Subject: A robot vacuum cleaner for our web shop

Hello,

We sell household goods online only and want a round robot vacuum cleaner under our own name, for flats with hard floors, rugs and pet hair. Plan for 50,000 a year at no more than 60 euros each ex works, without the dock.

It must run under furniture with 90 mm of clearance, pass between chair legs 380 mm apart, cross 15 mm door sills and sweep along skirting boards. Keep it under 2.6 kg. We promise two hours on hard floor from a 14.4 V lithium pack at an average of 18 W, 1.5 kPa of suction, and room for 400 ml of dust. It must stop at stairs, and notice furniture at a push of 5 N.

Our dock exists. It gives 19 V at 0.6 A through two sprung contacts, 80 mm apart and 60 mm behind the robot's nose, which stand 12 mm above the floor. The same supply has a 5.5 x 2.1 mm plug for use without the dock. A full charge may take 8 hours. Later we will sell a mopping bin with a small electric pump, which goes where the dust bin goes and needs power there.

Returns eat our margin. Most come from wound-up hair, so whatever catches hair should come out without tools. People rinse the bin under the tap. They also send back anything with a scratched top. Couriers drop parcels, so allow for 800 mm in the carton. It has to pass IEC 60335-2-2.

The maker is a contract moulder and appliance assembler. Their moulds can have straight side slides, but no lifters or collapsing cores. Assembly is by hand with powered screwdrivers.

Regards

## Design

**What the flat asks of the machine**

Two hours at 18 W is 36 Wh. Four 18650 cells of 2.6 Ah in series give 14.4 V x 2.6 Ah = 37.4 Wh, so one string is just enough while it is new.

The hardest load on the wheels is the 15 mm sill. At the 2.6 kg limit each wheel carries up to 12.8 N. With a 34 mm wheel radius the sill's edge lies 28 mm ahead of the axle, so climbing takes 12.8 N x 0.028 m = 0.36 N m per wheel. At 0.27 m/s a collision brings 0.5 x 2.6 x 0.27² = 0.09 J into the bumper.

**Staying under the sofa**

A scanning turret would map rooms best, but the body is 79 mm high and the gap is 90 mm. The turret and its running clearance would have to share 11 mm, and the price leaves little room for it. I steer by a gyroscope and by magnet discs on the wheel motors, read by Hall switches. The position drifts over a long run; if tests show that parts of a flat are missed, the controller must correct it along the walls.

The pack is a 2 x 2 block, 37 mm square and 68 mm long. Four cells in a row would be half as high but take twice the floor, which the wheels, brush drives and fan need. The main board lies above the pack at 60 mm.

**A bin that can go under the tap**

The bin fills the tail and slides out backwards. A bin lifted out of the top would need a lid across the surface that customers inspect for scratches.

The fan could ride in the bin, which is compact. At 62 mm diameter and 20 mm high it would take about 60 ml plus its motor, leaving barely 400 ml, and the bin could not be rinsed. So the fan stays in the body. The bin's latch spring and hinge pins are stainless.

Air runs from the roller through a flap into the bin, then through foam and a pleated filter in the lid, a flat duct, the fan and 14 slots in the floor. The duct port is 56 x 7 mm, tight because of the height limit. The bought 22 W fan has a 52 mm impeller at 18,400 rpm. Its tip speed is 50 m/s, so the ideal pressure is 1.2 x 50² = 3.0 kPa. It must reach half of that.

**Wheels that follow the floor**

With a sill under the roller guard's skids, 5.8 mm above the floor, the body rises 9.2 mm. Fixed wheels would hang in the air. Each wheel therefore sits on a trailing arm that drops 22 mm, pulled down by a tension spring of about 9.6 N. In normal running the robot's weight holds the arms on their upper stops, so the roller keeps its height. At full drop a microswitch opens, and a broken wire reads the same way.

The arm is also the gearcase. The tyre's middle lies only 2 mm beyond the 8 x 12 x 8 sintered bush. Under the robot's weight the bush carries about 18 N, or 0.3 MPa on 8 x 8 mm.

**One gear train, used four times**

Bought gearmotors would be quick to design in, but we would pay for four gearboxes. Instead, wheels and side brushes share three moulded gears and a brass pinion, at 4 x 4.17 x 3.5 = 58.3:1. Acetal and nylon gears alternate, so like never runs on like. The roller drive reuses one of them, at 7.6:1.

- **Wheels:** brushed 370 motors of 4,800 rpm run at 0.1 N m and give 0.45 N m at the current limit, against the 0.36 needed.
- **Side brushes:** 9,000 rpm motors run at 0.04 N m and are cut off at about 0.24.
- **Roller:** a 385 motor turns it at about 1,030 rpm with 0.044 N m on carpet, and is cut off at 0.12.
- **Fan:** at full suction 7.5 mN m at 18,400 rpm is 14 W at the shaft. On hard floor it runs slower and takes 4.7 W.

**Hair, stairs and chair legs**

The roller carries two bristle strips, which press 1.8 mm into the floor, and two rubber blades. Two finger latches release its guard, and the roller lifts out. The caster's roller snaps out from below, because the fork's throat is 1.7 mm for a 2 mm pin. The side brushes reach about 44 mm beyond the rim. Each is held by a screw, since a snap fit could be pulled off by a rug; but hair has to come off without tools, so the screw must give way to a snap fit that withstands the rug.

Three infrared sensors look down. The front one is 37 mm ahead of the caster's contact point, which gives 0.14 s to stop. Just after reversing, the caster points forward and leaves only 21 mm, so the robot must set off slowly. The side ones are 69 mm ahead of the wheels.

The bumper covers the front half and moves 4 mm. A steel leaf holds it out and two microswitches sense it. The leaf's arms add about 0.37 N/mm, so full travel adds 1.5 N to a preload of about the same.

**Tools for 50,000 a year**

- **Housings, covers, ducts and gears** are injection moulded. Main walls are about 2 mm, with 0.6° draft on tall faces and 1° on most short ones. Ports, side windows and screw feet face straight outwards, so plain slides form them. Left and right drive housings need separate moulds.
- **Chassis and battery door** are flame-retardant ABS, because they enclose the cells. The other housings are mostly plain ABS.
- **Tyres** are TPU moulded over their hubs. The brush hubs are TPU too, drilled for their tufts.
- **Roller core, blades and floor lip** are extrusions cut to length.
- **Flap, foams, gaskets and sensor panes** are die-cut. Lip seals are moulded rubber.
- **Contacts and leaf spring** are stamped. Pivot pins are headed, and pinions are turned and hobbed.

The top cover's six screw posts sit in radial slots with 0.5 mm of freedom each way, so two large mouldings that shrink differently still centre on each other.

**Current and cable**

The rocker is rated at 3 A, and all the current limits together come to 5.0 A. So it only switches a MOSFET that feeds the motors. The charger gives 0.5 A up to 16.8 V, or 8.4 W out of the dock's 11.4 W. Two sprung contacts at the bin bay feed the future pump.

Every module has its own lead with a keyed plug. The wheel leads are clamped at the motor and loop near the arm's pivot, so they bend little.

**Building it and opening it again**

Gearboxes and modules are built first, then set into the chassis from above and screwed down; of these, only the wheel modules take their screws from below. The flat duct, boards and top cover follow, then the bumper. Battery, roller and brushes go in from below. The painted top panel goes on near the end, when little is left to scratch it. Two screws open the battery door.

For the parcel, the bin is held by a sprung tongue rather than by friction, flange-head screws keep the suspension springs on their pegs, and foam holds the pack down.

**Against the brief**

- **Under 90 mm:** met, 79 mm.
- **Between legs 380 mm apart:** met, 337 mm long and 333 mm wide; the bristles bend.
- **Mass 2.6 kg:** met, 2.3 kg.
- **Two hours at 18 W, 14.4 V:** 37.4 / 18 = 2.1 h by calculation, on hard floor with a new pack. The margin is only 4% and ageing uses it up, so the pack must get 18650 cells of 3 Ah or more, and is then to be tested. Full suction on carpet takes 2.8 A and gives about 0.9 h.
- **15 mm sills:** torque suffices; grip is to be tested, also at an angle, where a brush hub 2.5 mm off the floor may catch; if so, the new hub must sit higher.
- **Skirting boards:** bristle reach is there; pick-up is to be tested.
- **1.5 kPa:** to be tested at full fan speed; the slower two-hour setting gives only about 0.5, by the fan's power. May the promise hold for full speed alone? Simple centrifugal fans seldom pass 0.6 of the ideal pressure. At 15,000 rpm the ideal is 2.0 kPa, so even a good one would stop at 1.2, and one that reaches only 0.5 at 1.0. The latter needs 15,000 x √(1.5 / 1.0) = 18,400 rpm, so I buy a fan of that speed; a poorer one would still miss, and need a larger impeller. Power grows with the cube of speed, from 12 to about 22 W, and the run on carpet shrinks from 1.2 h to 37.4 / (2.8 x 14.4) = 0.9 h.
- **400 ml:** about 470 ml by calculation (122 cm² x 5.5 cm, less 0.2 l for filter tray, latch shaft and sloped floor); to be tested by filling.
- **Stairs:** to be tested. No sensor looks backwards, and a robot that backs down a staircase can hit someone, so reversing must be kept short. The controller has yet to be programmed to allow it only along the track just driven forwards, never after a turn on the spot, when an edge may lie behind. A robot set on the dock by hand has no such track to back out along, so it must wait until it is lifted off, which the drop switches notice.
- **5 N push:** about 3 N expected head-on; to be tested.
- **Dock and plug:** met. The pads are 16 mm square, 80 mm apart, 59 mm behind the nose and 9.6 mm above the floor; the socket takes the 5.5 x 2.1 mm plug.
- **8 hour charge:** 2.6 Ah / 0.5 A = 5.2 h plus the final taper, or 6 h plus the taper with 3 Ah cells; to be tested.
- **Pump power:** two contacts are there, on a 2 A plug; the pump's current and fuse are still to be settled.
- **Hair without tools:** met for the roller; to be tested for the caster, whose roller offers fingers only 5.5 mm to grip; missed for side brushes and drive wheels, which need a screwdriver. The brushes need snap-on hubs that fingers can pull off, with a grip to be tested against a rug. What they snap on to is still to be worked out: the shaft's plain square has no groove, and the wheels use the same gear. The wheels are boxed in by their housings, with no cheap way out: may they stay in, and be picked clean from below? It must first be tried whether a hook gets at hair wound round the bush's seat, inside the hollow hub.
- **Rinsing:** met once the paper filter is pulled out by its tab; the foam in the lid must dry before use.
- **Scratched tops:** served by the assembly order; to be tested in the carton.
- **800 mm drop and IEC 60335-2-2:** to be tested.
- **60 euros:** not costed; a priced parts list is due before moulds are ordered. The shared gears, brushed motors, bought fan and missing turret serve it.
- **Maker's limits:** met for the moulds. All slides are straight, and the caster fork's pin seats spring off their core. Missed for assembly: besides screwdrivers, it needs presses, soldering irons and an ultrasonic welder for the latch cap and the duct's lid. The maker must be asked whether he has them; without a welder, both parts need screws or glue.

One more weak spot remains. The centre of mass is only slightly ahead of the axle, and a full bin roughly halves the caster's already light load. The balance must be worked out for setting off and for sills, also with a mopping bin full of water; if the caster lifts, the nose needs ballast.

**Still owed: hair and cells**

The model below has neither the new brush hubs nor the 3 Ah cells, and both hold up release. The wheels wait for the buyer's answer.

design.py (build123d, millimetres) builds the pieces and their assembly, and ends with product, the parts list, where each made piece names the folder of its shop programs. Its other words: bodies: what moves as one, the first standing still; joins: how the copies of a body hold; joints: a tree, each at 0 in the pose drawn; stops: copies that meet at the end of a range; couples: gears, screws, belts and cables; followers: pushed along until they touch; rolls: how it runs on the floor; springs: their two ends; cables: drawn only; order: each copy with the way it comes from, and how far; show: about six seconds of the product at work; along: threaded on before the wire is fixed; bends: pressed aside as the other moves; limbs: a latch, tab or flap that bends as part of its piece; yearly: how many are made in a year; spec: the ratings, loads, sizes and flows of such a product; drives: what moves each axis. Part 1 of 4:

FILE: design.py
"""X forward, y left, z up. Side 1 is the left, -1 the right."""
from functools import cache
from math import acos, asin, atan2, cos, degrees, dist, hypot, pi, radians, sin, sqrt, tan

from build123d import *


def polar(r, angle, centre=(0, 0)):
    return (centre[0] + r * cos(radians(angle)), centre[1] + r * sin(radians(angle)))


def bearing_of(a, b):
    return degrees(atan2(b[1] - a[1], b[0] - a[0]))


def swung(point, centre, angle):
    return polar(dist(point, centre), bearing_of(centre, point) + angle, centre)


def both(*points):
    """Each point on the left and on the right."""
    return [(x, side * y) for x, y in points for side in (1, -1)]


# Moulding
WALL = 2
DRAFT, STEEP, SHUT_OFF = 1, 0.6, 3  # usual draft, that of tall walls, and that of edges along which steel shuts on steel
CORNER, THIN_CORNER, ROOT = 1, 0.8, 0.6  # inside corners of full walls, of thin walls, and at the roots of ribs and posts
PLAY, LEAD_IN = 0.3, 0.4
SOFT_PRESS = 0.3  # interference of a seat in TPU
SCREW, SMALL_SCREW, SCREW_L = 2.6, 2.2, 8  # thread-forming screws
PILOT, SMALL_PILOT = 2.1, 1.75
CLEAR, SMALL_CLEAR = 2.9, 2.5
FLANGE_D, FLANGE_T = 7, 0.6  # of a flange-head screw
BOSS_D, POST_D, POST_CORE = 5.8, 7.6, 4.4
EAR_T, PEG = 2.5, 1.95  # pegs locate switches and small boards by their 2 mm holes

# Body
HEIGHT, BODY_R = 79, 163.5
FLOOR, FLOOR_R = 10, 149  # underside and its flat
FLOOR_T, DECK_T = 2.5, 2.5
FLOOR_TOP = FLOOR + FLOOR_T
RIM_Z, SHOULDER_Z, ROUND = 28, 70, 8  # the upright wall and the round above it
FRONT_R = 158  # chassis behind the bumper
GAP_ANGLE, APRON_ANGLE = 91.8, 84  # where the fixed wall begins, and the apron that closes the gap behind it
DECK_Z, PLATE_R, SEAM_R = 77, 150, 155
BROW_Z = 60  # lower edge of the cover's wall behind the bumper
LEDGE_BLEND = 6.5  # where the bumper's ledge runs out into the rim
DECK_UNDER = DECK_Z - DECK_T
COVER_POSTS, COVER_POST_Z, POST_SOCKET = both((131, 24), (12, 150), (-85, 120)), 58, 1.5  # the cover's bosses stand in sockets on these posts
POST_SHIFT = 0.5  # sockets and screw holes are slots toward the centre: the cover stays centred however the two mouldings shrink
RIM_LIPS, RIM_LIP_H = (97, 120), 3  # lips inside the seam keep the cover's walls flush with the chassis
PANEL_EDGE = [(126.5, 0), (121.5, 56), (112, 84.5), (97.5, 105.5), (72, 124.7), (38.5, 139.6), (0, 144.8)]  # a quarter of it
PANEL_WAIST = 81  # the silver panel's front edge, on the centre line
PLATE_PEGS, PANEL_PEGS, INLAY_PEGS = both((132, 40), (-132, 40)), both((0, 110)), both((104, 60))
GATE_RELIEF = (11, 0.9, 1.4)  # half width, depth and height
BUTTON_X, RING_W, RING_L, RING_BAND = 106, 41, 23, 2.6
RING_FLANGE, BUTTON_FLANGE = 1.4, 1.2
BUTTON_FOOT = DECK_UNDER - RING_FLANGE - PLAY - BUTTON_FLANGE - HEIGHT
SWITCH_ANGLE, SWITCH_Z, SWITCH_W, SWITCH_H, SWITCH_DEEP = -109.5, 42.5, 28.5, 24, 7
SWITCH_FOOT, SWITCH_FOOT_Z = (19.5, -4.6), 29
ROCKER_X, SOCKET_X = -6.5, 7
FIELDS = {1: [(104.3, 111.8), (112.2, 123.2)], -1: [(-123.2, -113.5)]}  # polished fields of the side walls
FIELD_DEEP, FIELD_ROUND, SWITCH_BORDER = 0.4, 2, 0.8  # a border as deep runs round the switch window
VENTS, VENT_W = [(-74.5 + 4 * k, *ends) for k in range(7) for ends in ((94, 106), (110, 120 + 1.8 * k))], 2.4  # exhaust slots: x, from y, to y

# Bumper
BUMPER_R, BUMPER_TRAVEL, BUMPER_WALL = 166.5, 4, 2.5
BUMPER_AT = (BUMPER_TRAVEL, 0)
BUMPER_Z, BUMPER_TOP, BUMPER_LIP_R, BUMPER_ANGLE = 25, 77.5, 154.5, 90.6
WINDOW_ANGLE, WINDOW_Z, WINDOW_TOP, WINDOW_R, WINDOW_T = 82, 29.5, 52, 165.3, 1
SILL_Z, OPENINGS = 32, [(-50, 50), (68, 111), (119, 165), (-111, -68), (-165, -119)]
BUMPER_BOSS_R, BUMPER_BOSS_D, STRIP_T = 161.6, 5, 2.2
BUMPER_BOSSES = both(*[(sqrt(BUMPER_BOSS_R**2 - y * y) + BUMPER_TRAVEL, y) for y in (76, 126, 155)])
HOOK_X = BUMPER_BOSSES[4][0] + BUMPER_BOSS_D / 2  # the end lugs stop the bumper here, against the middle tabs
TABS = [(40, 47, 163.7), (65, 73, 163.3), (83, 90, 162)]  # chassis tabs over the bumper's strip: angles and reach; the ends have 2 mm of side play
BUMPER_RIBS, STRIP_R, STRIP_END = (23.5, 44), 159.2, 160.2
GUIDE_X, GUIDE_W = 160.3, 2.6  # a rib at the nose runs in a slot of the chassis, so a blow from aside swings that side back
BUMP_SWITCH, BUMP_SWITCH_Z, BUMP_LEVER_L = (145.8, 42), 29, 24  # the lever lies against the bumper's wall, and trips after 1.5 mm
LEAF_X, LEAF_Z, LEAF_T, LEAF_W, LEAF_HALF, LEAF_FLAT, LEAF_BEND, LEAF_FREE = 155.3, 27, 0.4, 6, 54, 8, 3.9, 5
LEAF_SCREW, LEAF_FOOT = (150.2, 0), 8

# Bin
BIN_X, BIN_HALF, BIN_KEEL, BIN_FACE_HALF = -88, 104, 100.5, 128.2
BIN_Z, BIN_TOP = 28.2, 69.5
BAY_X, BAY_ROOF = BIN_X + 0.6, 72.4
BIN_RIBS = (143, 154, 166)
INLET, INLET_RIM = (-36, 36, 24, 38), 4  # ports in the bin's front: y and z limits
OUTLET, OUTLET_RIM = (-12, 44, 54.5, 61.5), 4
MOUTH_X, GASKET_T = BIN_X + 3.7, 6  # soft PU foam, 4 kPa: 5 N at 38% with the bin pushed home, squeezed 26% at least once latched
WING_T, WING_RAMP = 2.3, 1.2  # the ramp lifts the bin's wings on to the chassis
LID_T, LID_SKIRT_Z = 1.8, 63.5
LID_Z = BIN_TOP - LID_T
LID_HINGE, LID_SWING, KNUCKLE_D, KNUCKLE_Y = (BIN_X - 9, 67.6), 149, 3.6, (92, 101.8)  # x and z of the lid's hinge; the open lid lies on the front rim, well ahead of it
LID_FRONT, LID_NOTCH = BIN_X - 2.9, 8  # its sides are notched to so far behind the hinge, and clear the rim's corners
HINGE_PIN, HINGE_PIN_L, HINGE_PIN_END = 1.5, 10, BIN_HALF - 0.6
CATCH_Y, CATCH_T, CATCH_SLIT, CATCH_NUB, CATCH_Z, CATCH_FLEX = (2, 6, 14), 1.5, 0.9, 0.45, 66.3, 4  # the lid's catches: tip, nub's end and root
TRAY, TRAY_Z = (BIN_X - 50.6, BIN_X - 4.6, -52, 52), 41.5  # filter tray in the lid
FOAM_T, HEPA_T, FILTER_INSET, FILTER_COVER_T, FILTER_GASKET_T, FILTER_RIM = 3, 8, 4.3, 1.5, 4, 3
PULL_TAB = (30, 1.2, 10)  # of the filter: long, thick and high
SEAL_H, SEAL_BASE, SEAL_REACH, SEAL_LIP = 2, 1, 3, 0.8  # lip seals of lid and filter
GRIP, GRIP_Z = (-134, -106, 56.5, 72.5), 59  # finger cups in the lid
LATCH_W, LATCH_Z, LATCH_TOP, LATCH_WINDOW_Z, LATCH_TRAVEL = 33, 39, 63.4, 34, 4
LATCH_SHELF, LATCH_LIP = 47, 1.8  # the finger's shelf, and how far it stands out
LATCH_X, LATCH_BOX_X, LATCH_BOX_HALF, LATCH_PLAY = -148.3, -146, 21.5, 0.2
TONGUE_W, TONGUE_T, TONGUE_LAND, TONGUE_RAMP = 12, 5, 0.6, 35
LATCH_SPRING, LATCH_SPRING_Z = (-154.6, 0), 24
LATCH_SPRING_D, LATCH_SPRING_WIRE = 5, 0.45
CONTACTS, CONTACT_Z, CONTACT_T, CONTACT_W = [(BIN_X + 11.6, y) for y in (-26, -35)], 48.5, 0.3, 5.6  # feed the water bin's pump
CONTACT_KEY, CONTACT_FREE = 4.4, 7  # a peg keeps each from turning; it is bent so many degrees further than it sits

# Gearing: module, teeth, profile shift
PINION, FIRST_WHEEL = (0.5, 12, 0.3), (0.5, 48, -0.3)
FIRST_PINION, SECOND_WHEEL = (0.6, 12, 0.3), (0.6, 50, -0.3)
SECOND_PINION, OUTPUT_WHEEL = (0.8, 12, 0.3), (0.8, 42, -0.3)
IDLER, ROLLER_WHEEL = (0.8, 34, -0.3), (0.8, 22, 0.3)
BACKLASH, PINION_L, PINION_PRESS = 0.06, 5, 0.02
CASE_H, CASE_T, CASE_WALL, CASE_EAR = 11, 1.8, 1.9, 5.4  # room in a gearcase, floor, wall, screw ears
GEAR_Z, GEAR_TOP = 0.8, 10.2
GEAR_PIN, GEAR_PIN_L, PIP_D, PIP_H, GEAR_PLAY = 2, 16, 4.6, 2.2, 0.15
PIN_SHIFT = 0.15  # in each cover one pin has a round seat, and the other a slot toward it
BUSH_BORE, BUSH_D, BUSH_L, NOSE_D = 8, 12, 8, 15.6  # sintered bush 8 x 12 x 8
JOURNAL, SQUARE, SQUARE_L, SPIGOT_D = BUSH_BORE - GEAR_PLAY, 5.5, 6.5, 4.2
SHOULDER = -CASE_T - BUSH_L - 0.5  # where an output shaft's square begins
MOTOR_370 = dict(d=24.4, length=30.8, boss=6.4, boss_h=1.5, shaft=2, screws=17)
MOTOR_385 = dict(boss=10, shaft=2.3, screws=16)
MOTOR_SCREW, MOTOR_SCREW_L = 2.5, 4
ROLLER_PINION_Z = 0.4
WHEEL_SHAFT_L, BRUSH_SHAFT_L = CASE_T + GEAR_Z + PINION_L, CASE_T + CASE_H - GEAR_Z  # each pinion is pressed on until it is flush with its shaft's end


def centres(a, b):
    return a[0] * (a[1] + b[1]) / 2


def room(gear):
    """Radius of the gearcase's room round a gear."""
    return gear[0] * (gear[1] / 2 + 1 + gear[2]) + 0.9


def train(angles, meshes):
    """Shaft places from the output to the motor."""
    places = [(0, 0)]
    for angle, mesh in zip(angles, meshes):
        places.append(polar(centres(*mesh), angle, places[-1]))
    return places


def ear(place, radius, angle):
    return polar(radius + CASE_WALL + 0.8, angle, place)


MESHES = [(OUTPUT_WHEEL, SECOND_PINION), (SECOND_WHEEL, FIRST_PINION), (FIRST_WHEEL, PINION)]
ROOMS = [room(OUTPUT_WHEEL), room(SECOND_WHEEL), room(FIRST_WHEEL), 12.6]

# Wheel module: forward and up from the axle, and outward from the gearcase's floor
WHEEL_R, WHEEL_W, TRACK, HUB_R = 34, 18, 233, 29
LUGS, LUG_GAP, LUG_H = 24, 3, 1.5
ARM_Y, ARM_ANGLE, DROP = 128.3, 14, 22
WHEEL_MID = TRACK / 2 - ARM_Y
ARM_SHAFTS = train([ARM_ANGLE] * 3, MESHES)
PIVOT, PIVOT_D, PIVOT_L, PIVOT_BOSS, PIVOT_HEAD = (58, -8.5), 4, 30, 9, (7, 1.5)
HORN, ANCHOR, HOOK_PEG, SPRING_OUT, HOOK_OUT = (62, 32), (-26, 30), 4.4, 5.7, 8.8  # a flange-head screw in each peg keeps the spring's eye on
ARM_EARS = [ear(ARM_SHAFTS[0], ROOMS[0], 150), ear(ARM_SHAFTS[1], ROOMS[1], 75), (33, -11)]
HOUSING_IN, HOUSING_OUT, HOUSING_FOOT, HOUSING_FRONT, HOUSING_TOP = -23.3, -2.3, -20, 72, 36.8
HOUSING_SCREWS = [(38, -28.2), (PIVOT[0], -9), (-41, -7.3)]  # forward, outward; the wheel's load falls between the three
PIVOT_BOX_X = 44  # from here a box of ribs ties the pivot's boss to the back plate and to the screw under it
FENDER_R, STRUT_W = WHEEL_R + 2.5, 8  # with the wheel up, a strut over the axle stands on the fender
FENDER_T, FENDER_FROM = 2.3, 33
STOP_D, STOP_ANGLE, STOP_OUT = 5, 40, -6.5  # with the wheel down, a stud meets the fender here, further from the pivot than the switch's peg
DROP_PEG, PEG_D, DROP_SWITCH = (61, 28), 4, (39.2, 30.3)  # the peg presses the lever 1.4 mm, with 0.3 to spare; it trips at 0.6
DROP_WINDOW = (31, 36.3, 25.4, 34.3)  # lets its wires through
SPRING_D, SPRING_WIRE = 6, 0.7
WHEEL_HOLE = (-35.5, 53, 105.3, 143.8)
ENCODER_D, ENCODER_GAP, THIN_BOARD = 24, 1, 1
MAGNET_D, MAGNET_T, MAGNET_GAP = 9, 2, 1.8

# Side brushes
BRUSH_AT, BRUSH_REACH, BRUSH_ANGLE, TUFTS = (92, 97), 80, {1: 24, -1: -41}, 3
TUFT_ROOT, TUFT_Z, TUFT_DROOP, TUFT_BEND, TUFT_D, TUFT_TIP_W = 12, 6.6, 8, 3.7, 3, 11  # the floor bends each tuft up
BRUSH_CASE_Z, BRUSH_COLLAR_Z, BRUSH_FOOT_Z, BRUSH_WEB = 22.8, 16, 2.5, 1.5
BRUSH_SHAFTS = train([-40, -110, 175], MESHES)
BRUSH_EARS = [ear(BRUSH_SHAFTS[0], ROOMS[0], 78), ear(BRUSH_SHAFTS[1], ROOMS[1], -20), ear(BRUSH_SHAFTS[3], ROOMS[3], 235)]
BRUSH_FEET = [(21, -45.5), (-24, -11)]

# Roller
ROLLER_X, ROLLER_R, ROLLER_ENDS = -32, 19, (-79, 76.5)
BRISTLE_R, BLADE_R, ROLLER_TURN = ROLLER_R + 1.8, ROLLER_R + 0.2, 45  # bristles and blades press on the floor
CORE_D, CORE_BORE, CAP_D, CAP_PLUG = 22, 8.5, 24, 10
CHAMBER_R, CHAMBER_ENDS, CHAMBER_Z, CHAMBER_SPLIT = 21.5, (-82, 85.5), 11, 22
ROLLER_MESHES = [(ROLLER_WHEEL, IDLER), (IDLER, SECOND_PINION), (SECOND_WHEEL, FIRST_PINION)]
ROLLER_ROOMS = [room(ROLLER_WHEEL), room(IDLER), room(SECOND_WHEEL), 12.6]
ROLLER_SHAFTS = train([62, 38, -15], ROLLER_MESHES)
ROLLER_EARS = [ear(ROLLER_SHAFTS[0], ROLLER_ROOMS[0], 175), ear(ROLLER_SHAFTS[2], ROLLER_ROOMS[2], 40), (19, 4)]
ROLLER_MOUNTS = [ear(ROLLER_SHAFTS[1], ROLLER_ROOMS[1], 150), (35, 7.5)]
ROLLER_STANDOFF = 1.4
ROLLER_CASE_Y = CHAMBER_ENDS[0] - WALL - ROLLER_STANDOFF - CASE_T
ROLLER_NOSE = -CASE_T - ROLLER_STANDOFF - WALL
ROLLER_FEET = [(3, -28), (3, 80), (-67, 63), (-67, -63)]
BLOCK_W, BLOCK_Y, BLOCK_L, BLOCK_LIP, POCKET_END = 14, 80, 11, 0.8, 99.2
IDLE_BEARING, IDLE_PIN_L = (3, 7, 3), 16  # ball bearing 683
ROLLER_HOLE, CURB_Z = (-60, -4, -84.3, 88), 20
GUARD_Z, GUARD_MOUTH, SNAPS_Y, SNAP_W, SNAP_T, BARB = 8.8, 40, (-50, 50), 10, 1.2, 0.6
MOUTH_ENDS, SKID_Z, SKID_T = (ROLLER_ENDS[0] - 2.6, ROLLER_ENDS[1] + 2.8), 5.8, 2.4
RELEASE_ROOT, RELEASE_T, RELEASE_SLIT, RELEASE_Z, RELEASE_FLEX = 26, 1.6, 1.2, 17, 2.2  # the rear hooks stand on arms that a finger presses forward
SCOOP, SCOOP_Z = (ROLLER_HOLE[0] - 10, ROLLER_HOLE[0] + 1, 43.5, 56.5), 15  # room for that finger
LIP_FOOT, LIP_TIP, LIP_T = 4.7, (-43.2, 0.6), 1  # the rubber lip is a ramp under the brush circle

# Caster
CASTER_AT, TRAIL, CASTER_R, CASTER_W, CASTER_PIN_L = (113, 0), 8, 9, 14, 20
FORK_R, FORK_Z, WELL_Z, STEM_TOP = 19.6, 5.5, 30, 50
THROAT = 1.7  # roller and pin snap in from below, and are pulled out to clear hair

# Air path
FAN_AT, FAN_R, FAN_Z, FAN_TOP, FAN_EYE, FAN_GASKET_T = (27, 45), 31, 30, 50.3, 30, 3.2
FAN_EARS = [polar(35, angle) for angle in (70, 225, 320)]
FAN_OUTLET = (-31, -9, 39)  # x limits and reach to the left
DUCT_Z, DUCT_R = OUTLET[2] - WALL, 22
DUCT_EARS = [(FAN_AT[0], 8), (ROLLER_X, 61)]
EXHAUST_X, EXHAUST_Y, SPOUT_Y = (-79, -46.6, -7, 21), (82.5, 88.3, 102.4), (124, 139)  # from the fan's nozzle, past roller and wheel, to a spout over the vents
EXHAUST_Z, EXHAUST_TOP, EXHAUST_T, EXHAUST_FOAM_T = 28.3, 63, 1.4, 6
EXHAUST_ROUND = 3.2  # outside corners of its walls
EXHAUST_EARS = [(25.5, 95), (-68, 83)]

# Electrics
BATTERY_AT, CELL_D, BATTERY_L = (49, -41), 18.5, 68
BATTERY_BAY, BATTERY_ROOF, BATTERY_HOLE = (29.5, 68.5, -76, 1), 51.5, (30, 35.5, -11, 0.3)
COUPLING_AT, COUPLING = (49, -2.4), (22, 5.8, 10.5)  # the pack's connector lies behind the door
PACK_END = BATTERY_AT[1] + BATTERY_L / 2
DOOR, DOOR_SCREWS, DOOR_EAR, DOOR_SINK = (26, 72, -79.5, 4.5), [(49, -82.5), (49, 7.5)], 9, 2.3
PADS, PAD_L, PAD_W, PAD_T, PAD_LEG, PAD_SLOT, PAD_FOLD = both((113, 40)), 16, 16, 0.4, 6, 9.1, 3.5
CLIFF_R, CLIFF_ANGLE = 143.8, 61.5  # the side sensors lie ahead of the wheels, 12 mm outside the sweep of the brush hubs
CLIFFS_AT = [((142, 0), 0), (polar(CLIFF_R, CLIFF_ANGLE), CLIFF_ANGLE), (polar(CLIFF_R, -CLIFF_ANGLE), 180 - CLIFF_ANGLE)]
CLIFF_W, CLIFF_L, CLIFF_H, CLIFF_PEG = 7, 15, 5, 9.2
CLIFF_EYE, TUNNEL, PANE_LAP, PANE_T = 4.4, (4, 3.4), 0.3, 1  # lamp and receiver each look through a black tunnel, with a pane of its own
WALL_EYE, WALL_EYE_Z, WALL_SNOUT = -75, 41, 4  # the wall sensor looks to the right
WALL_PLATE = (154.5, 157.2, -13.5, 13.5)  # carries it: radii and width
BOARD_T, MAIN_Z = 1.6, 60
MAIN_REAR, MAIN_STEP, MAIN_FRONT, MAIN_HALF = 16, 52, 122, 50
MAIN_EDGE = [(MAIN_FRONT, -MAIN_HALF), (MAIN_FRONT, MAIN_HALF), (MAIN_STEP, MAIN_HALF), (MAIN_STEP, 0), (MAIN_REAR, 0), (MAIN_REAR, -MAIN_HALF)]
MAIN_POSTS, MAIN_REST = [(95, 22), (95, -22), (21, -14), (68, 9)], (52, -42)
HOOD, HOOD_TOP, HOOD_T = (66, 112, -39, 39), 71, 1.2
SENSOR_R, SENSOR_ANGLE, SENSOR_Z = (139, 155), 54, 38.5
SENSOR_POSTS, SENSOR_END = both(polar(146, 9)), polar(146, 44)
EYES, EYE_R, EYE_APART = (-50, -32, -15, 0, 15, 32, 50), 152.4, 8  # infrared pairs, in degrees from the nose
SHROUD_R, SHROUD_Z, SHROUD_T, SHROUD_HALF, MASK_HALF = (149.4, 157.5, 162.5), 48, 1.2, 8.2, 2.8  # back, rim between the eyes, and front
SHROUD_PEGS, SHROUD_SHIFT = both(polar(149.3, EYES[-2])), 0.5  # the left peg stands in a hole, the right one in a slot
PLUGS, PLUG_OUT = {"PH": (2, 7.6, 4.8, 1.95), "XH": (2.5, 11.5, 6.1, 2.45), "Micro-Fit": (3, 9.9, 5.6, 1.85)}, 2  # side-entry connectors: pitch, depth, height, end wall
MAIN_SOCKETS = {  # series, ways, the mouth's middle, the way it faces
    **{f"{name} {what}": ("PH", ways, (x, side * MAIN_HALF), side * 90) for name, side in (("left", 1), ("right", -1))
       for what, ways, x in (("wheel", 5, 59.5), ("drop", 2, 69.5), ("brush", 2, 106))},
    "battery": ("Micro-Fit", 3, (42, 0), 90), "switch": ("XH", 2, (47, -MAIN_HALF), -90), "socket": ("PH", 2, (36, -MAIN_HALF), -90),
    "pump": ("PH", 2, (MAIN_REAR, -40), 180), "roller": ("PH", 2, (MAIN_REAR, -26), 180), "fan": ("PH", 4, (23, 0), 90),
    "pads": ("PH", 2, (MAIN_FRONT, 35), 0), "sensors": ("PH", 15, (MAIN_FRONT, 0), 0)}
HEADER_PEG = polar(-4.6, 90, MAIN_SOCKETS["battery"][2])  # of the Micro-Fit header
SENSOR_SOCKETS = {name: ("PH", ways, polar(SENSOR_R[0], angle), angle + 180) for name, ways, angle in (
    ("main", 15, 0), ("left bump", 2, 20), ("right bump", 2, -20), ("front cliff", 4, -14.5), ("left cliff", 4, 50), ("right cliff", 4, -50),
    ("wall", 4, -38.5))}
CLIFF_LEAD, ENCODER_LEAD = (0, 6.6), (9, 0)  # where the leads are soldered on
TACT_TRAVEL = 0.25
LEVER_HINGE, LEVER_L, LEVER_SLOPE, LEVER_TRAVEL, MICRO_T, MICRO_PITCH = (-5.4, 5.3), 10.8, 12.5, 10.5, 5.8, 6.5  # 13 x 6 microswitch

CUT = Mode.SUBTRACT


# ---------------------------------------------------------------- sketches and features
def lean(height, taper=STEEP):
    return height * tan(radians(taper))


def discs(d, *places):
    with BuildSketch() as sketch:
        with Locations(*(places or [(0, 0)])):
            Circle(d / 2)
    return sketch.sketch


def rect(x0, x1, y0, y1, r=0, grow=0):
    with BuildSketch() as sketch:
        with Locations(((x0 + x1) / 2, (y0 + y1) / 2)):
            Rectangle(abs(x1 - x0) + 2 * grow, abs(y1 - y0) + 2 * grow)
        if r:
            fillet(sketch.vertices(), r)
    return sketch.sketch


def square(side):
    return rect(-side / 2, side / 2, -side / 2, side / 2)


def poly(*corners):
    """A corner is (x, y), or (x, y, radius) if it is rounded."""
    with BuildSketch() as sketch:
        Polygon(*[c[:2] for c in corners], align=None)
        for c in corners:
            if len(c) > 2 and c[2]:
                fillet(sketch.vertices().sort_by_distance((*c[:2], 0))[0], c[2])
    return sketch.sketch


def band(r0, r1, a0, a1, centre=(0, 0)):
    """A sector of a ring."""
    inner, outer = ([polar(r, a, centre) for a in (a0, (a0 + a1) / 2, a1)] for r in (r0, r1))
    with BuildSketch() as sketch:
        with BuildLine():
            ThreePointArc(*inner)
            ThreePointArc(*outer)
            Line(inner[0], outer[0])
            Line(inner[2], outer[2])
        make_face()
    return sketch.sketch


def hull(circles, grow=0):
    """The outline of a string drawn tight round circles, each (centre, radius)."""
    circles = [(c, r + grow) for c, r in circles]
    outmost = [max(circles, key=lambda c: c[0][0] * cos(radians(a)) + c[0][1] * sin(radians(a)) + c[1]) for a in range(0, 360, 2)]
    ring = [c for k, c in enumerate(outmost) if c != outmost[k - 1]]
    pairs = list(zip(ring, ring[1:] + ring[:1]))
    normals = [bearing_of(a, b) - degrees(acos((ra - rb) / dist(a, b))) for (a, ra), (b, rb) in pairs]
    with BuildSketch() as sketch:
        with BuildLine():
            for k, ((a, ra), (b, rb)) in enumerate(pairs):
                CenterArc(a, ra, normals[k - 1], (normals[k] - normals[k - 1]) % 360)
                Line(polar(ra, normals[k], a), polar(rb, normals[k], b))
        make_face()
    return sketch.sketch


def slot(a, b, width):
    return hull([(a, width / 2), (b, width / 2)])


def slots(d, shift, places, toward=(0, 0)):
    """Holes drawn out by shift both ways, along the line to a point."""
    return merged(*[slot(*[polar(s * shift, bearing_of(place, toward), place) for s in (1, -1)], d) for place in places])


def merged(*sketches, within=None, less=None):
    with BuildSketch() as sketch:
        for one in sketches:
            add(one)
        if within:
            add(within, mode=Mode.INTERSECT)
        if less:
            add(less, mode=CUT)
    return sketch.sketch


def bent(points, t, r):
    """The section of a strip of thickness t along a centre line, with bends of inside radius r."""
    ways = [bearing_of(a, b) for a, b in zip(points, points[1:])]
    edges = {1: [], -1: []}
    for point, before, after in zip(points, ways[:1] + ways, ways + ways[-1:]):
        turn = (after - before + 180) % 360 - 180
        for side in edges:
            corner = polar(t / 2 / cos(radians(turn / 2)), before + turn / 2 + 90 * side, point)
            edges[side].append((*corner, (r if turn * side > 0 else r + t) if turn else 0))
    return poly(*edges[-1], *edges[1][::-1])


@cache
def teeth(module, count, shift):
    """Involute teeth of 20 degrees; the first is centred on +x."""
    pitch = module * count / 2
    base, tip, root = pitch * cos(radians(20)), pitch + module * (1 + shift), pitch - module * (1.25 - shift)
    involute = lambda r: tan(acos(base / r)) - acos(base / r)
    half = lambda r: degrees((pi / 2 + 2 * shift * tan(radians(20)) - BACKLASH / module) / count + involute(pitch) - involute(max(r, base)))
    foot, step = max(base, root), 360 / count
    flank = (foot, (3 * foot + 2 * tip) / 5, tip)
    with BuildLine() as tooth:
        for side in (1, -1):
            ThreePointArc(*[polar(r, side * half(r)) for r in flank])
            if root < base:
                Line(polar(root, side * half(root)), polar(base, side * half(base)))
        Line(polar(tip, -half(tip)), polar(tip, half(tip)))
        Line(polar(root, half(root)), polar(root, step - half(root)))
    with BuildSketch() as sketch:
        make_face([edge.rotate(Axis.Z, k * step) for k in range(count) for edge in tooth.edges()])
    return sketch.sketch


def prism(sketch, z0, z1, taper=DRAFT, plane=Plane.XY, r=0):
    """The sketch extruded from z0 to z1 above the plane; it narrows on the way by the draft angle, and r rounds its far end."""
    way, solids = Vector(0, 0, 1 if z1 > z0 else -1), []
    for face in sketch.faces():
        with BuildPart() as body:
            extrude(face, abs(z1 - z0), dir=way)
            if taper:
                draft([f for f in body.faces() if abs(f.normal_at().Z) < 0.5], Plane((0, 0, 0), z_dir=way), taper)
            if r:
                fillet(body.faces().sort_by(Axis((0, 0, 0), way))[-1].edges(), r)
        solids.append(body.solid().moved(plane.offset(z0).location))
    return Part(solids)


def pad(sketch, z0, z1, taper=DRAFT, mode=Mode.ADD, plane=Plane.XY, r=0):
    add(prism(sketch, z0, z1, taper, plane, r), mode=mode)


def pocket(sketch, z0, z1, taper=DRAFT, plane=Plane.XY, r=0):
    pad(sketch, z0, z1, taper, CUT, plane, r)


def levels(body, z):
    """The flat faces of a body at height z, the largest last."""
    return body.faces().filter_by(Plane.XY).filter_by_position(Axis.Z, z - 0.01, z + 0.01).sort_by(SortBy.AREA)


def roots(body, z, way=1):
    """The edges along which walls, ribs and posts rise (1) or hang (-1) from the flat faces at height z."""
    walls = {edge for face in body.faces() if way * (face.center().Z - z) > 0.01 for edge in face.edges()}
    return levels(body, z).edges().filter_by(lambda edge: edge in walls)


def holes(d, places, z0, z1, plane=Plane.XY):
    pocket(discs(d, *places), z0, z1, 0, plane)


def tapered_holes(d, places, z0, z1):
    pocket(discs(d, *places), z0, z1, STEEP)


def lead_in(d, places, z, way, size=LEAD_IN):
    """Chamfers the mouths, at height z, of holes that run up (1) or down (-1)."""
    pocket(discs(d + 2 * size, *places), z, z + way * (size + 0.2), 45)


def seat(d, places, z0, z1, land=2):
    """A press seat: chamfered and drafted from z0, with a straight land at its floor."""
    way = 1 if z1 > z0 else -1
    step = z1 - way * land
    mouth = d + 2 * lean(abs(step - z0))
    tapered_holes(mouth, places, z0, step)
    holes(d, places, step, z1)
    lead_in(mouth, places, z0, way)


def turned(profile, a0=0, a1=360, centre=(0, 0)):
    """A profile of (radius, height) revolved from a0 to a1 about an upright axis."""
    with BuildPart() as body:
        with BuildSketch(Plane.XZ):
            add(profile)
        revolve(axis=Axis.Z, revolution_arc=a1 - a0)
    return body.part.moved(Location((*centre, 0), (0, 0, a0)))


def handed(part, mirrored):
    with BuildPart() as copy:
        add(part)
        if mirrored:
            mirror(about=Plane.XZ, mode=Mode.REPLACE)
    return copy.part


def radial(angle, r=0, z=0):
    """An upright plane that faces outward at this angle."""
    return Plane((*polar(r, angle), z), x_dir=(*polar(1, angle + 90), 0), z_dir=(*polar(1, angle), 0))


def moved(points, by):
    return [(x + by[0], y + by[1]) for x, y in points]


ORIGIN = [(0, 0)]
SWITCH_PLANE = radial(SWITCH_ANGLE, BODY_R - SWITCH_DEEP, SWITCH_Z)
SWITCH_SCREWS = [tuple(SWITCH_PLANE.from_local_coords((s * SWITCH_FOOT[0], 0, SWITCH_FOOT[1])))[:2] for s in (1, -1)]
MODULE_SCREWS = both(*[(x, ARM_Y + out) for x, out in HOUSING_SCREWS])
MODULE_Z = WHEEL_R + HOUSING_FOOT
BRUSH_SCREWS = both(*moved(BRUSH_FEET, BRUSH_AT))
FAN_SCREWS = moved(FAN_EARS, FAN_AT)
BUMP_PEGS = both(*[(BUMP_SWITCH[0], BUMP_SWITCH[1] + s * MICRO_PITCH / 2) for s in (1, -1)])
TALL_POSTS = [(MAIN_POSTS, MAIN_Z), (SENSOR_POSTS, SENSOR_Z), (DUCT_EARS[:1], DUCT_Z), (EXHAUST_EARS, EXHAUST_TOP - EXHAUST_T)]
SHORT_POSTS = [(BRUSH_SCREWS, BRUSH_CASE_Z - CASE_T), (ROLLER_FEET, CHAMBER_SPLIT), (FAN_SCREWS, FAN_Z - 1), (SWITCH_SCREWS, SWITCH_FOOT_Z), ([LEAF_SCREW], LEAF_Z)]


# ---------------------------------------------------------------- chassis
def dish(inset, floor=0):
    """The underside, rounded off by two chamfers, and all above it."""
    return turned(poly((0, FLOOR + floor), (FLOOR_R + floor - 1.4 * inset, FLOOR + floor), (BODY_R - 1.5 - 0.9 * inset, 23 + 0.5 * inset),
                       (BODY_R - inset, RIM_Z + 0.2), (BODY_R - inset, HEIGHT), (0, HEIGHT)))


def door_plan(grow=0):
    return merged(rect(*DOOR, 3 + grow, grow), discs(DOOR_EAR + 2 * grow, *DOOR_SCREWS))


DOOR_SEAT = FLOOR + DOOR_SINK + WALL


def roller_hole_plan(grow=0):
    return merged(rect(*ROLLER_HOLE, 2, grow), rect(ROLLER_X - 14.5, ROLLER_X + 14.5, -102, 101.8, 2, grow))


def scoop_plan(grow=0):
    x0, x1, y0, y1 = SCOOP
    return merged(*[rect(x0, x1 - 2 * grow, s * y0, s * y1, 1 + grow, grow) for s in (1, -1)])


def guide_slot():
    """Takes the rib at the bumper's nose."""
    half, back = GUIDE_W / 2 + PLAY, GUIDE_X - BUMPER_TRAVEL - 0.8
    section = [(half, BUMPER_Z - 0.5), (half, RIM_Z - LEAD_IN), (half + LEAD_IN, RIM_Z)]
    return prism(poly(*section, *[(-y, z) for y, z in section[::-1]]), back, BUMPER_R, 0, Plane.YZ)


@cache
def bin_bay():
    """The room for the bin, with its rails, stop pads and ports: one side core, drawn to the rear."""
    back = -200
    grow = lean(BAY_X - back)
    side, rail, roof = BIN_HALF + PLAY + grow, BIN_KEEL + PLAY + grow, BIN_TOP + 0.2 + grow
    half = [(side, 4), (side, RIM_Z - 3 + grow), (rail, RIM_Z - 3 + grow), (rail, RIM_Z - grow), (side, RIM_Z - grow), (side, roof)]
    with BuildPart() as bay:
        pad(poly(*half, *[(-y, z) for y, z in half[::-1]]), back, BAY_X, STEEP, plane=Plane.YZ)
        front = bay.faces().sort_by(Axis.X)[-1].edges()
        fillet(front.filter_by(lambda edge: edge.length > 10) + bay.edges().filter_by_position(Axis.Z, BIN_TOP, HEIGHT).filter_by(Axis.X, tolerance=2), CORNER)
        holes(6, [(70, 30), (-70, 30)], BAY_X, BIN_X, Plane.YZ)
        contact_window = rect(CONTACTS[1][1], CONTACTS[0][1], CONTACT_Z + 10, BIN_TOP - 4, 1, 4)
        for port in (rect(*INLET, 0, INLET_RIM + 0.1), rect(*OUTLET, 0, OUTLET_RIM + 0.1), contact_window):
            pad(port, BAY_X, MOUTH_X + 0.2, 0, plane=Plane.YZ)
    return bay.part


def curb():
    """The roller's window leaves two walls of it; the guard hooks over them."""
    x0, x1, y0, y1 = ROLLER_HOLE
    return prism(rect(x0, x1, y0, y1, 0, WALL), FLOOR, CURB_Z, STEEP) & prism(rect(-BODY_R, BODY_R, y0 + 3, y1 - 2), FLOOR, CURB_Z, SHUT_OFF)


def chassis_windows():
    """For the wheels and the roller."""
    x0, x1, y0, y1 = WHEEL_HOLE
    with BuildPart() as windows:
        pad(merged(rect(x0, x1, y0, y1, 3), rect(x0, x1, -y1, -y0, 3)), FLOOR, CURB_Z)
        pad(roller_hole_plan(), FLOOR, CURB_Z, STEEP)
    return windows.part


@cache
def chassis_pockets():
    """All that is sunk into the chassis from below."""
    pad_slots = [rect(x + s * PAD_SLOT, x + s * PAD_SLOT, y - PAD_LEG / 2 + 0.4, y + PAD_LEG / 2 - 0.4, 0, 0.6) for x, y in PADS for s in (1, -1)]
    cliffs = [rect(-CLIFF_W / 2, CLIFF_W / 2, -CLIFF_L / 2, CLIFF_L / 2, 1).rotate(Axis.Z, angle).translate(place) for place, angle in CLIFFS_AT]
    vents = [slot((x, a), (x, b), VENT_W) for x, a, b in VENTS]
    (x, y), (length, _, high), end = COUPLING_AT, COUPLING, BATTERY_BAY[3] + 1
    cradle = merged(*[rect(x + s * (length / 2 + 0.2), x + s * (length / 2 + 1.6), y + 1.2, end, 0, lean(BATTERY_ROOF - FLOOR_TOP)) for s in (1, -1)])
    with BuildPart() as sunk:
        pad(rect(*BATTERY_BAY, 2), FLOOR_TOP, BATTERY_ROOF, STEEP, r=CORNER)
        pocket(cradle, BATTERY_ROOF, FLOOR_TOP, STEEP)
        pad(merged(*pad_slots, *cliffs, *vents), FLOOR, FLOOR_TOP, 0)
        pad(discs(NOSE_D + 0.7, *both(BRUSH_AT)), FLOOR, BRUSH_COLLAR_Z, STEEP)
        pad(scoop_plan(), FLOOR, SCOOP_Z)
        pad(door_plan(0.2), FLOOR, FLOOR_TOP, 0)
        pad(discs(DOOR_EAR, *DOOR_SCREWS), FLOOR_TOP, DOOR_SEAT)
        pad(discs(PILOT, *DOOR_SCREWS), DOOR_SEAT, DOOR_SEAT + SCREW_L - 1, 0)
        pocket(rect(x - 1, x + 1, PACK_END + 0.5, end), BATTERY_ROOF, FLOOR_TOP + high + 0.2, STEEP)  # stops the pack, and holds its connector down
        pad(rect(*BATTERY_HOLE, 1.5), BATTERY_ROOF - CORNER, BATTERY_ROOF + WALL, 0)
        pad(discs(2 * FORK_R + 2.4, CASTER_AT), FLOOR, WELL_Z, r=CORNER)
        pad(discs(PIVOT_D + 0.2, CASTER_AT), WELL_Z, STEM_TOP, 0)
        pad(discs(5.6, *MODULE_SCREWS), FLOOR, MODULE_Z - 1.7, 0)
        pad(discs(CLEAR, *MODULE_SCREWS), FLOOR, MODULE_Z, 0)
        pad(discs(6.9, *COVER_POSTS), FLOOR, COVER_POST_Z - WALL, STEEP)
        pad(slots(CLEAR, POST_SHIFT, COVER_POSTS), COVER_POST_Z - WALL, COVER_POST_Z, 0)
        for places, top in TALL_POSTS:
            pad(discs(POST_CORE, *places), FLOOR, top - SCREW_L, STEEP)
    return sunk.part


@cache
def make_chassis():
    behind_bumper = lambda r, more: turned(poly((r - 0.2, FLOOR), (BODY_R + 5, FLOOR), (BODY_R + 5, RIM_Z), (r, RIM_Z)), -GAP_ANGLE - more, GAP_ANGLE + more)
    with BuildPart() as tub:
        add(dish(WALL, FLOOR_T))
        add(behind_bumper(FRONT_R - WALL, 0.8), mode=CUT)
        fillet(tub.edges().filter_by(GeomType.CIRCLE).filter_by_position(Axis.Z, FLOOR, RIM_Z - 6), CORNER + WALL)
    with BuildPart() as battery_box:
        pad(door_plan(WALL + 0.2), FLOOR, FLOOR_TOP + WALL)
        pad(rect(*BATTERY_BAY, 4, WALL), FLOOR, BATTERY_ROOF + WALL, STEEP, r=CORNER + WALL)
        fillet(roots(battery_box, FLOOR_TOP + WALL), CORNER)
    with BuildPart() as inside:  # domes, posts and ribs
        pad(discs(3 * BODY_R), FLOOR, FLOOR_TOP, 0)  # the floor that they blend into
        pad(rect(-BODY_R - 5, MOUTH_X - 0.2, -BIN_HALF - 3.5, BIN_HALF + 3.5, 4), FLOOR, BAY_ROOF, STEEP, r=CORNER + WALL)
        add(curb())
        pad(discs(NOSE_D + 0.7 + 2 * WALL, *both(BRUSH_AT)), FLOOR, BRUSH_COLLAR_Z)
        add(battery_box.part)
        pad(discs(2 * FORK_R + 2.4 + 2 * WALL, CASTER_AT), FLOOR, WELL_Z + WALL, r=CORNER + WALL)
        pad(discs(10, *COVER_POSTS), FLOOR, COVER_POST_Z + POST_SOCKET, STEEP)
        for places, top in TALL_POSTS:
            pad(discs(POST_D, *places), FLOOR, top, STEEP)
        for places, top in SHORT_POSTS:
            pad(discs(BOSS_D, *places), FLOOR, top, STEEP)
        ribs = [((DOOR[1], -22), (91.5, -22)), ((71, 10), (92, 21)), ((-2.5, -14), (17.5, -14)), ((-2.5, 8), (23.5, 8)),
                ((82, -46), (82, 46)), ((82, 0), (91, 0)), ((11, -78), (11, 8)), ((-74, -104), (-74, 80)),
                *[((-2.5, y), (DOOR[0] - 1, y)) for y in (-44, -68)], *[((BAY_X + 2, y), (ROLLER_HOLE[0] - 1.5, y)) for y in (-74, -38, 0, 38, 80)]]
        pad(merged(*[slot(a, b, 1.4) for a, b in ribs]), FLOOR, CURB_Z - 2.5, STEEP)
        fillet(roots(inside, FLOOR_TOP), ROOT)
        for a0, a1 in ((124, 139), (-139, -124)):
            pad(band(BODY_R - 5.4, BODY_R, a0, a1), RIM_Z - 9, BIN_TOP, STEEP)
        pad(scoop_plan(WALL), FLOOR, SCOOP_Z + WALL)
        pad(discs(DOOR_EAR + 2 * WALL, *DOOR_SCREWS), FLOOR, DOOR_SEAT + WALL)
        pad(discs(BOSS_D, *DOOR_SCREWS), DOOR_SEAT, DOOR_SEAT + SCREW_L + 0.2)
        pad(discs(3.6, MAIN_REST), BATTERY_ROOF, MAIN_Z)
        pad(discs(8.6, CASTER_AT), WELL_Z, STEM_TOP, STEEP)
        for angle in (45, 135):
            pad(slot(polar(17, angle, CASTER_AT), polar(-17, angle, CASTER_AT), 1.6), WELL_Z, WELL_Z + 8, STEEP)
        pad(discs(9.4, *MODULE_SCREWS), FLOOR, MODULE_Z)
        pocket(slots(BOSS_D + 0.1, POST_SHIFT, COVER_POSTS), COVER_POST_Z + POST_SOCKET, COVER_POST_Z, 0)
        pocket(slots(BOSS_D + 0.1 + 2 * LEAD_IN, POST_SHIFT, COVER_POSTS), COVER_POST_Z + POST_SOCKET, COVER_POST_Z + POST_SOCKET - LEAD_IN - 0.2, 45)
        pad(merged(*[rect(x, BODY_R, y, y, 0, 1.3) for x, y in BUMP_PEGS], within=discs(2 * FRONT_R - 1)), FLOOR, BUMP_SWITCH_Z, STEEP)
        pad(discs(PEG, *BUMP_PEGS), BUMP_SWITCH_Z, BUMP_SWITCH_Z + MICRO_T, 0)
        plate_top = WALL_EYE_Z + CLIFF_W / 2 + 1.5
        pad(rect(*WALL_PLATE).rotate(Axis.Z, WALL_EYE), FLOOR, plate_top, STEEP)
        pocket(rect(WALL_PLATE[0] - 2, FRONT_R + 2, -CLIFF_L / 2, CLIFF_L / 2, 0, 0.1).rotate(Axis.Z, WALL_EYE), plate_top, WALL_EYE_Z - CLIFF_W / 2, STEEP)
        add(turned(poly((0, FLOOR + 1), (FLOOR_R - 0.4, FLOOR + 1), (BODY_R - 2.4, 23.5), (BODY_R - 2.6, RIM_Z), (BODY_R - 3.1, BIN_TOP),
                        (BODY_R - 6.5, BAY_ROOF + 1), (0, BAY_ROOF + 1))), mode=Mode.INTERSECT)
    with BuildPart() as lips:
        pad(merged(*[band(BODY_R - 4.2, BODY_R, s * a - 1.5, s * a + 1.5) for a in RIM_LIPS for s in (1, -1)]), RIM_Z - 6, RIM_Z + RIM_LIP_H, STEEP)
        add(turned(poly((0, RIM_Z - 5.5), (BODY_R - 3, RIM_Z - 5.5), (BODY_R - 1, RIM_Z), (BODY_R - 2.25, RIM_Z), (BODY_R - 2.3, RIM_Z + RIM_LIP_H - 0.8),
                        (BODY_R - 3, RIM_Z + RIM_LIP_H), (0, RIM_Z + RIM_LIP_H))), mode=Mode.INTERSECT)
    with BuildPart() as chassis:
        add(dish(0))
        split(bisect_by=Plane.XY.offset(RIM_Z), keep=Keep.BOTTOM)
        add(behind_bumper(FRONT_R, 0), mode=CUT)
        add(tub.part, mode=CUT)
        add(inside.part)
        add(lips.part)
        stop_r = BUMPER_R - BUMPER_WALL - 0.05  # the nose tab ends the bumper's travel
        front, middle, end = (merged(*[band(FRONT_R - 1, r, *sorted((s * a0, s * a1))) for s in (1, -1)]) for a0, a1, r in TABS)
        pad(merged(front, merged(middle, within=rect(HOOK_X, BODY_R, -BODY_R, BODY_R)), end, band(FRONT_R - 1, stop_r, -4, 4)), BUMPER_Z + PLAY, RIM_Z, 0)
        add(guide_slot(), mode=CUT)
        add(chassis_windows(), mode=CUT)
        add(chassis_pockets(), mode=CUT)
        add(bin_bay(), mode=CUT)
        pocket(rect(LATCH_X - TONGUE_T, LATCH_X + 0.7, -TONGUE_W / 2 - 0.4, TONGUE_W / 2 + 0.4, 0, LATCH_PLAY), BAY_ROOF, BIN_TOP, 0)
        for places, top in TALL_POSTS:
            holes(PILOT, places, top, top - SCREW_L)
        for places, top in SHORT_POSTS:
            holes(PILOT, places, top, max(FLOOR + 1.4, top - (11 if hypot(*places[0]) > FLOOR_R else 16)))
    return chassis.part


def make_battery_door():
    with BuildPart() as door:
        pad(door_plan(), 0, FLOOR_T, 0)
        pad(discs(DOOR_EAR - 0.4, *DOOR_SCREWS), FLOOR_T, DOOR_SINK + WALL)
        pad(rect(COUPLING_AT[0] - 10, COUPLING_AT[0] + 10, PACK_END + 0.2, PACK_END + 1.5), FLOOR_T, FLOOR_T + 8)  # parts the pack from its connector
        holes(5.8, DOOR_SCREWS, 0, DOOR_SINK)  # sunk heads catch no threshold
        holes(CLEAR, DOOR_SCREWS, 0, DOOR_SINK + WALL)
    return door.part


# ---------------------------------------------------------------- top cover and panels
TOP_R = BODY_R - lean(SHOULDER_Z - RIM_Z)


def cover_skin():
    rim = DECK_Z + 1
    return turned(poly((0, RIM_Z), (BODY_R, RIM_Z), (TOP_R - lean(ROUND), rim, ROUND - 0.3), (SEAM_R + 0.2, rim), (SEAM_R + 0.1, rim - 0.6), (SEAM_R - 0.7, rim - 0.6),
                       (SEAM_R - 0.8, rim), (PLATE_R + 0.7, rim), (PLATE_R + 0.6, DECK_Z), (0, DECK_Z)))

@cache
def side_core(side):
    """The polished fields of one side wall, and on the right the switch window."""
    span = lambda angles, r=0, grow=0: rect(*[polar(BODY_R, a)[0] for a in angles], SWITCH_Z - SWITCH_H / 2, SWITCH_Z + SWITCH_H / 2, r, grow)
    window = [SWITCH_ANGLE + s * degrees(asin(SWITCH_W / 2 / BODY_R)) for s in (1, -1)]
    fields = [span(field, FIELD_ROUND) for field in FIELDS[side]] + [span(window, SWITCH_BORDER, SWITCH_BORDER)] * (side < 0)
    with BuildPart() as core:
        pad(merged(*fields), -side * 200, -side * 125, 0, plane=Plane.XZ)
        pocket(discs(2 * (BODY_R - FIELD_DEEP)), RIM_Z, SHOULDER_Z, STEEP)
        if side < 0:
            pad(span(window), 200, 144, 0, plane=Plane.XZ)
    return core.part


def cover_notches():
    """Where the wall gives way to the bin's face and to the bumper."""
    half = BIN_FACE_HALF + 0.6 + lean(SHOULDER_Z - RIM_Z)
    return [prism(rect(-200, -92, -half, half), RIM_Z, SHOULDER_Z, STEEP), prism(band(PLATE_R + 4, 2 * BODY_R, -APRON_ANGLE, APRON_ANGLE), RIM_Z, BROW_Z, STEEP)]


def shield(inset=0):
    """Outline of the light ring."""
    front, back, half = RING_L / 2 - inset, -RING_L / 2 + inset, RING_W / 2 + 1.6 - 1.25 * inset
    with BuildSketch() as sketch:
        with BuildLine():
            Polyline((back + 4.2, half), (front, half - 7.4 + 0.6 * inset), (front, 7.4 - half - 0.6 * inset), (back + 4.2, -half))
            ThreePointArc((back + 4.2, -half), (back, 0), (back + 4.2, half))
        make_face()
        fillet(sketch.vertices(), 4.6 - inset)
    return sketch.sketch


def at_button(sketch):
    return sketch.translate((BUTTON_X, 0))


@cache
def make_top_cover():
    ledge, out = BUMPER_TOP - 2.6, BODY_R + 5
    with BuildPart() as hollow:
        add(turned(poly((0, RIM_Z), (BODY_R - 2.1, RIM_Z), (TOP_R - 2.15, DECK_UNDER, 5), (0, DECK_UNDER))))
        add(turned(poly((FRONT_R - 1.8, RIM_Z), (out, RIM_Z), (out, HEIGHT), (PLATE_R - 0.5, HEIGHT), (PLATE_R - 0.5, DECK_UNDER), (PLATE_R + 2, ledge - WALL),
                        (FRONT_R - 2.3, ledge - WALL, CORNER)), -GAP_ANGLE - 0.8, GAP_ANGLE + 0.8), mode=CUT)
    with BuildPart() as recess:  # leaves the ledge that the bumper rides over
        add(turned(poly((FRONT_R + 0.2, RIM_Z), (out, RIM_Z), (out, HEIGHT), (PLATE_R + 1, HEIGHT), (PLATE_R + 3, ledge), (FRONT_R - 0.3, ledge)), -GAP_ANGLE, GAP_ANGLE))
        pocket(merged(*[merged(rect(x - 1, x + LEDGE_BLEND, side * (PLATE_R - 1), side * y), less=discs(2 * LEDGE_BLEND, (x + LEDGE_BLEND, side * y)))
                        for x, y in [polar(FRONT_R - 0.6, GAP_ANGLE)] for side in (1, -1)]), ledge - 1, HEIGHT + 1, 0)
    with BuildPart() as cover:
        add(cover_skin())
        add(recess.part, mode=CUT)
        add(hollow.part, mode=CUT)
        for notch in cover_notches():
            add(notch, mode=CUT)
        for side in (1, -1):
            add(side_core(side), mode=CUT)
        pad(discs(BOSS_D + 0.2, *COVER_POSTS), DECK_UNDER + 0.5, COVER_POST_Z, STEEP)
        holes(PILOT, COVER_POSTS, COVER_POST_Z, DECK_UNDER - 1)
        pad(merged(*[rect(x - 0.6, x + 0.6, -100, 100) for x in (-60, -25, 50)], *[rect(-60, 50, y - 0.6, y + 0.6) for y in (-100, -20, 20, 100)]),
            DECK_UNDER, DECK_UNDER - 3, 0)  # ribs
        pad(merged(*[rect(-0.7, 0.7, s * 104, s * ARM_Y) for s in (1, -1)]), DECK_UNDER, WHEEL_R + FENDER_R + WALL + 2 * PLAY, 0)  # back the fenders
        for datum, *others in (PLATE_PEGS, PANEL_PEGS, INLAY_PEGS):  # one hole places each of them, and slots take its other pegs
            pocket(merged(discs(3.2, datum), slots(3.2, POST_SHIFT, others, datum)), DECK_Z, DECK_UNDER, 0)
        pocket(at_button(shield(-0.15)), DECK_Z, DECK_UNDER, 0)
    return cover.part


def panel_plan(grow=0):
    """Silver panel and inlay together."""
    quarter = [polar(hypot(*p) + grow, bearing_of((0, 0), p)) for p in PANEL_EDGE]
    half = quarter + [(-x, y) for x, y in quarter[-2:0:-1]]
    with BuildSketch() as sketch:
        with BuildLine():
            Spline(*half, *[(-x, -y) for x, y in half], periodic=True)
        make_face()
    return sketch.sketch


def inlay_disc(grow=0):
    x, y = PANEL_EDGE[3]
    r = (y * y + (x - PANEL_WAIST) ** 2) / (2 * (x - PANEL_WAIST))
    return discs(2 * (r + grow), (PANEL_WAIST + r, 0))


def gate_reliefs():
    """Room under the plate's edge for the gate vestiges of panel and inlay."""
    (x, _), (half, deep, high) = PANEL_EDGE[0], GATE_RELIEF
    return prism(merged(*[rect(s * (x - 1), s * (x + deep), -half, half) for s in (1, -1)]), 0, high, SHUT_OFF)


def make_top_plate():
    with BuildPart() as plate:
        pad(discs(2 * PLATE_R), 0, HEIGHT - DECK_Z, 0)
        chamfer(plate.edges().sort_by(Axis.Z)[-1], 0.4)
        pocket(panel_plan(0.25), 0, HEIGHT - DECK_Z, 0)
        add(gate_reliefs(), mode=CUT)
        pad(discs(3, *PLATE_PEGS), 0, -WALL, 0)
    return plate.part


def make_silver_panel():
    with BuildPart() as panel:
        pad(merged(panel_plan(), less=inlay_disc(0.1)), 0, HEIGHT - DECK_Z, 0)
        pad(discs(3, *PANEL_PEGS), 0, -WALL, 0)
    return panel.part


def make_front_inlay():
    with BuildPart() as inlay:
        pad(merged(panel_plan(), within=inlay_disc(-0.1), less=at_button(shield(-0.15))), 0, HEIGHT - DECK_Z, 0)
        pad(discs(3, *INLAY_PEGS), 0, -WALL, 0)
    return inlay.part


def make_light_ring():
    with BuildPart() as ring:
        pad(shield(-2), -RING_FLANGE, 0, 0)
        pad(shield(), 0, HEIGHT - DECK_UNDER, STEEP)
        pocket(shield(RING_BAND - 0.05), HEIGHT - DECK_UNDER, -RING_FLANGE, STEEP)
    return ring.part


def make_button():
    plunger = MAIN_Z + BOARD_T + TACT_SWITCH_H - HEIGHT
    with BuildPart() as button:
        pad(shield(RING_BAND + 0.3), BUTTON_FOOT + 0.9, 0, STEEP)
        pad(shield(RING_BAND - 1), BUTTON_FOOT, BUTTON_FOOT + BUTTON_FLANGE, 0)  # trapped between light ring and board cover
        pocket(shield(RING_BAND + 1.6), BUTTON_FOOT, -1.5, STEEP)
        pad(discs(5.8), -1.5, plunger - 2.5, STEEP)
        holes(3.46, ORIGIN, plunger - 2.5, plunger)
        holes(1.8, ORIGIN, plunger, -1.5)
    return button.part


def make_switch_housing():
    foot = SWITCH_FOOT_Z - SWITCH_Z
    window = (-SWITCH_W / 2, SWITCH_W / 2, -SWITCH_H / 2, SWITCH_H / 2)
    with BuildPart() as housing:
        pad(rect(*window, 1, 1.5), -1.6, SWITCH_DEEP, STEEP)
        pad(discs(2 * BODY_R - 5.2, (0, SWITCH_DEEP - BODY_R)), -SWITCH_H, SWITCH_H, 0, Mode.INTERSECT, Plane.XZ)
        pocket(rect(*window), SWITCH_DEEP, 0, STEEP, r=ROOT)  # its floor is blended in
        pad(rect(-SWITCH_FOOT[0] - 3.3, SWITCH_FOOT[0] + 3.3, foot, foot + EAR_T), -1.6, 0, STEEP)  # feet
        for x in (SWITCH_FOOT[0], -SWITCH_FOOT[0]):
            pad(rect(x - 3.3, x + 3.3, foot, foot + EAR_T), -1.6, SWITCH_FOOT[1] - 3.2, STEEP)
        add(switch_housing_pins(), mode=CUT)
        pocket(rect(ROCKER_X - 4.25, ROCKER_X + 4.25, -6.75, 6.75), 0, -1.6, 0)  # 13.5 x 8.5 rocker cut-out
        holes(8.2, [(SOCKET_X, 0)], 0, -1.6)  # M8 panel socket
    return housing.part


def switch_housing_pins():
    return prism(discs(CLEAR, SWITCH_FOOT, (-SWITCH_FOOT[0], SWITCH_FOOT[1])), 50, SWITCH_Z - SWITCH_FOOT_Z - EAR_T - 0.5, 0, Plane.XZ)


# ---------------------------------------------------------------- bumper
@cache
def bumper_core():
    """The window's rebate and the openings behind it: one side core, drawn forward."""
    end, far = polar(WINDOW_R, WINDOW_ANGLE, BUMPER_AT)[0], 210
    with BuildPart() as core:
        pad(merged(rect(end, far, -BUMPER_R, BUMPER_R), less=discs(2 * WINDOW_R, BUMPER_AT)), BUMPER_Z, WINDOW_TOP, 0)
        for y0, y1 in OPENINGS:
            pad(merged(rect(end + 6, far, y0, y1), less=discs(2 * (BUMPER_R - BUMPER_WALL - 0.4), BUMPER_AT)), SILL_Z, WINDOW_TOP - WALL, 0)
    return core.part
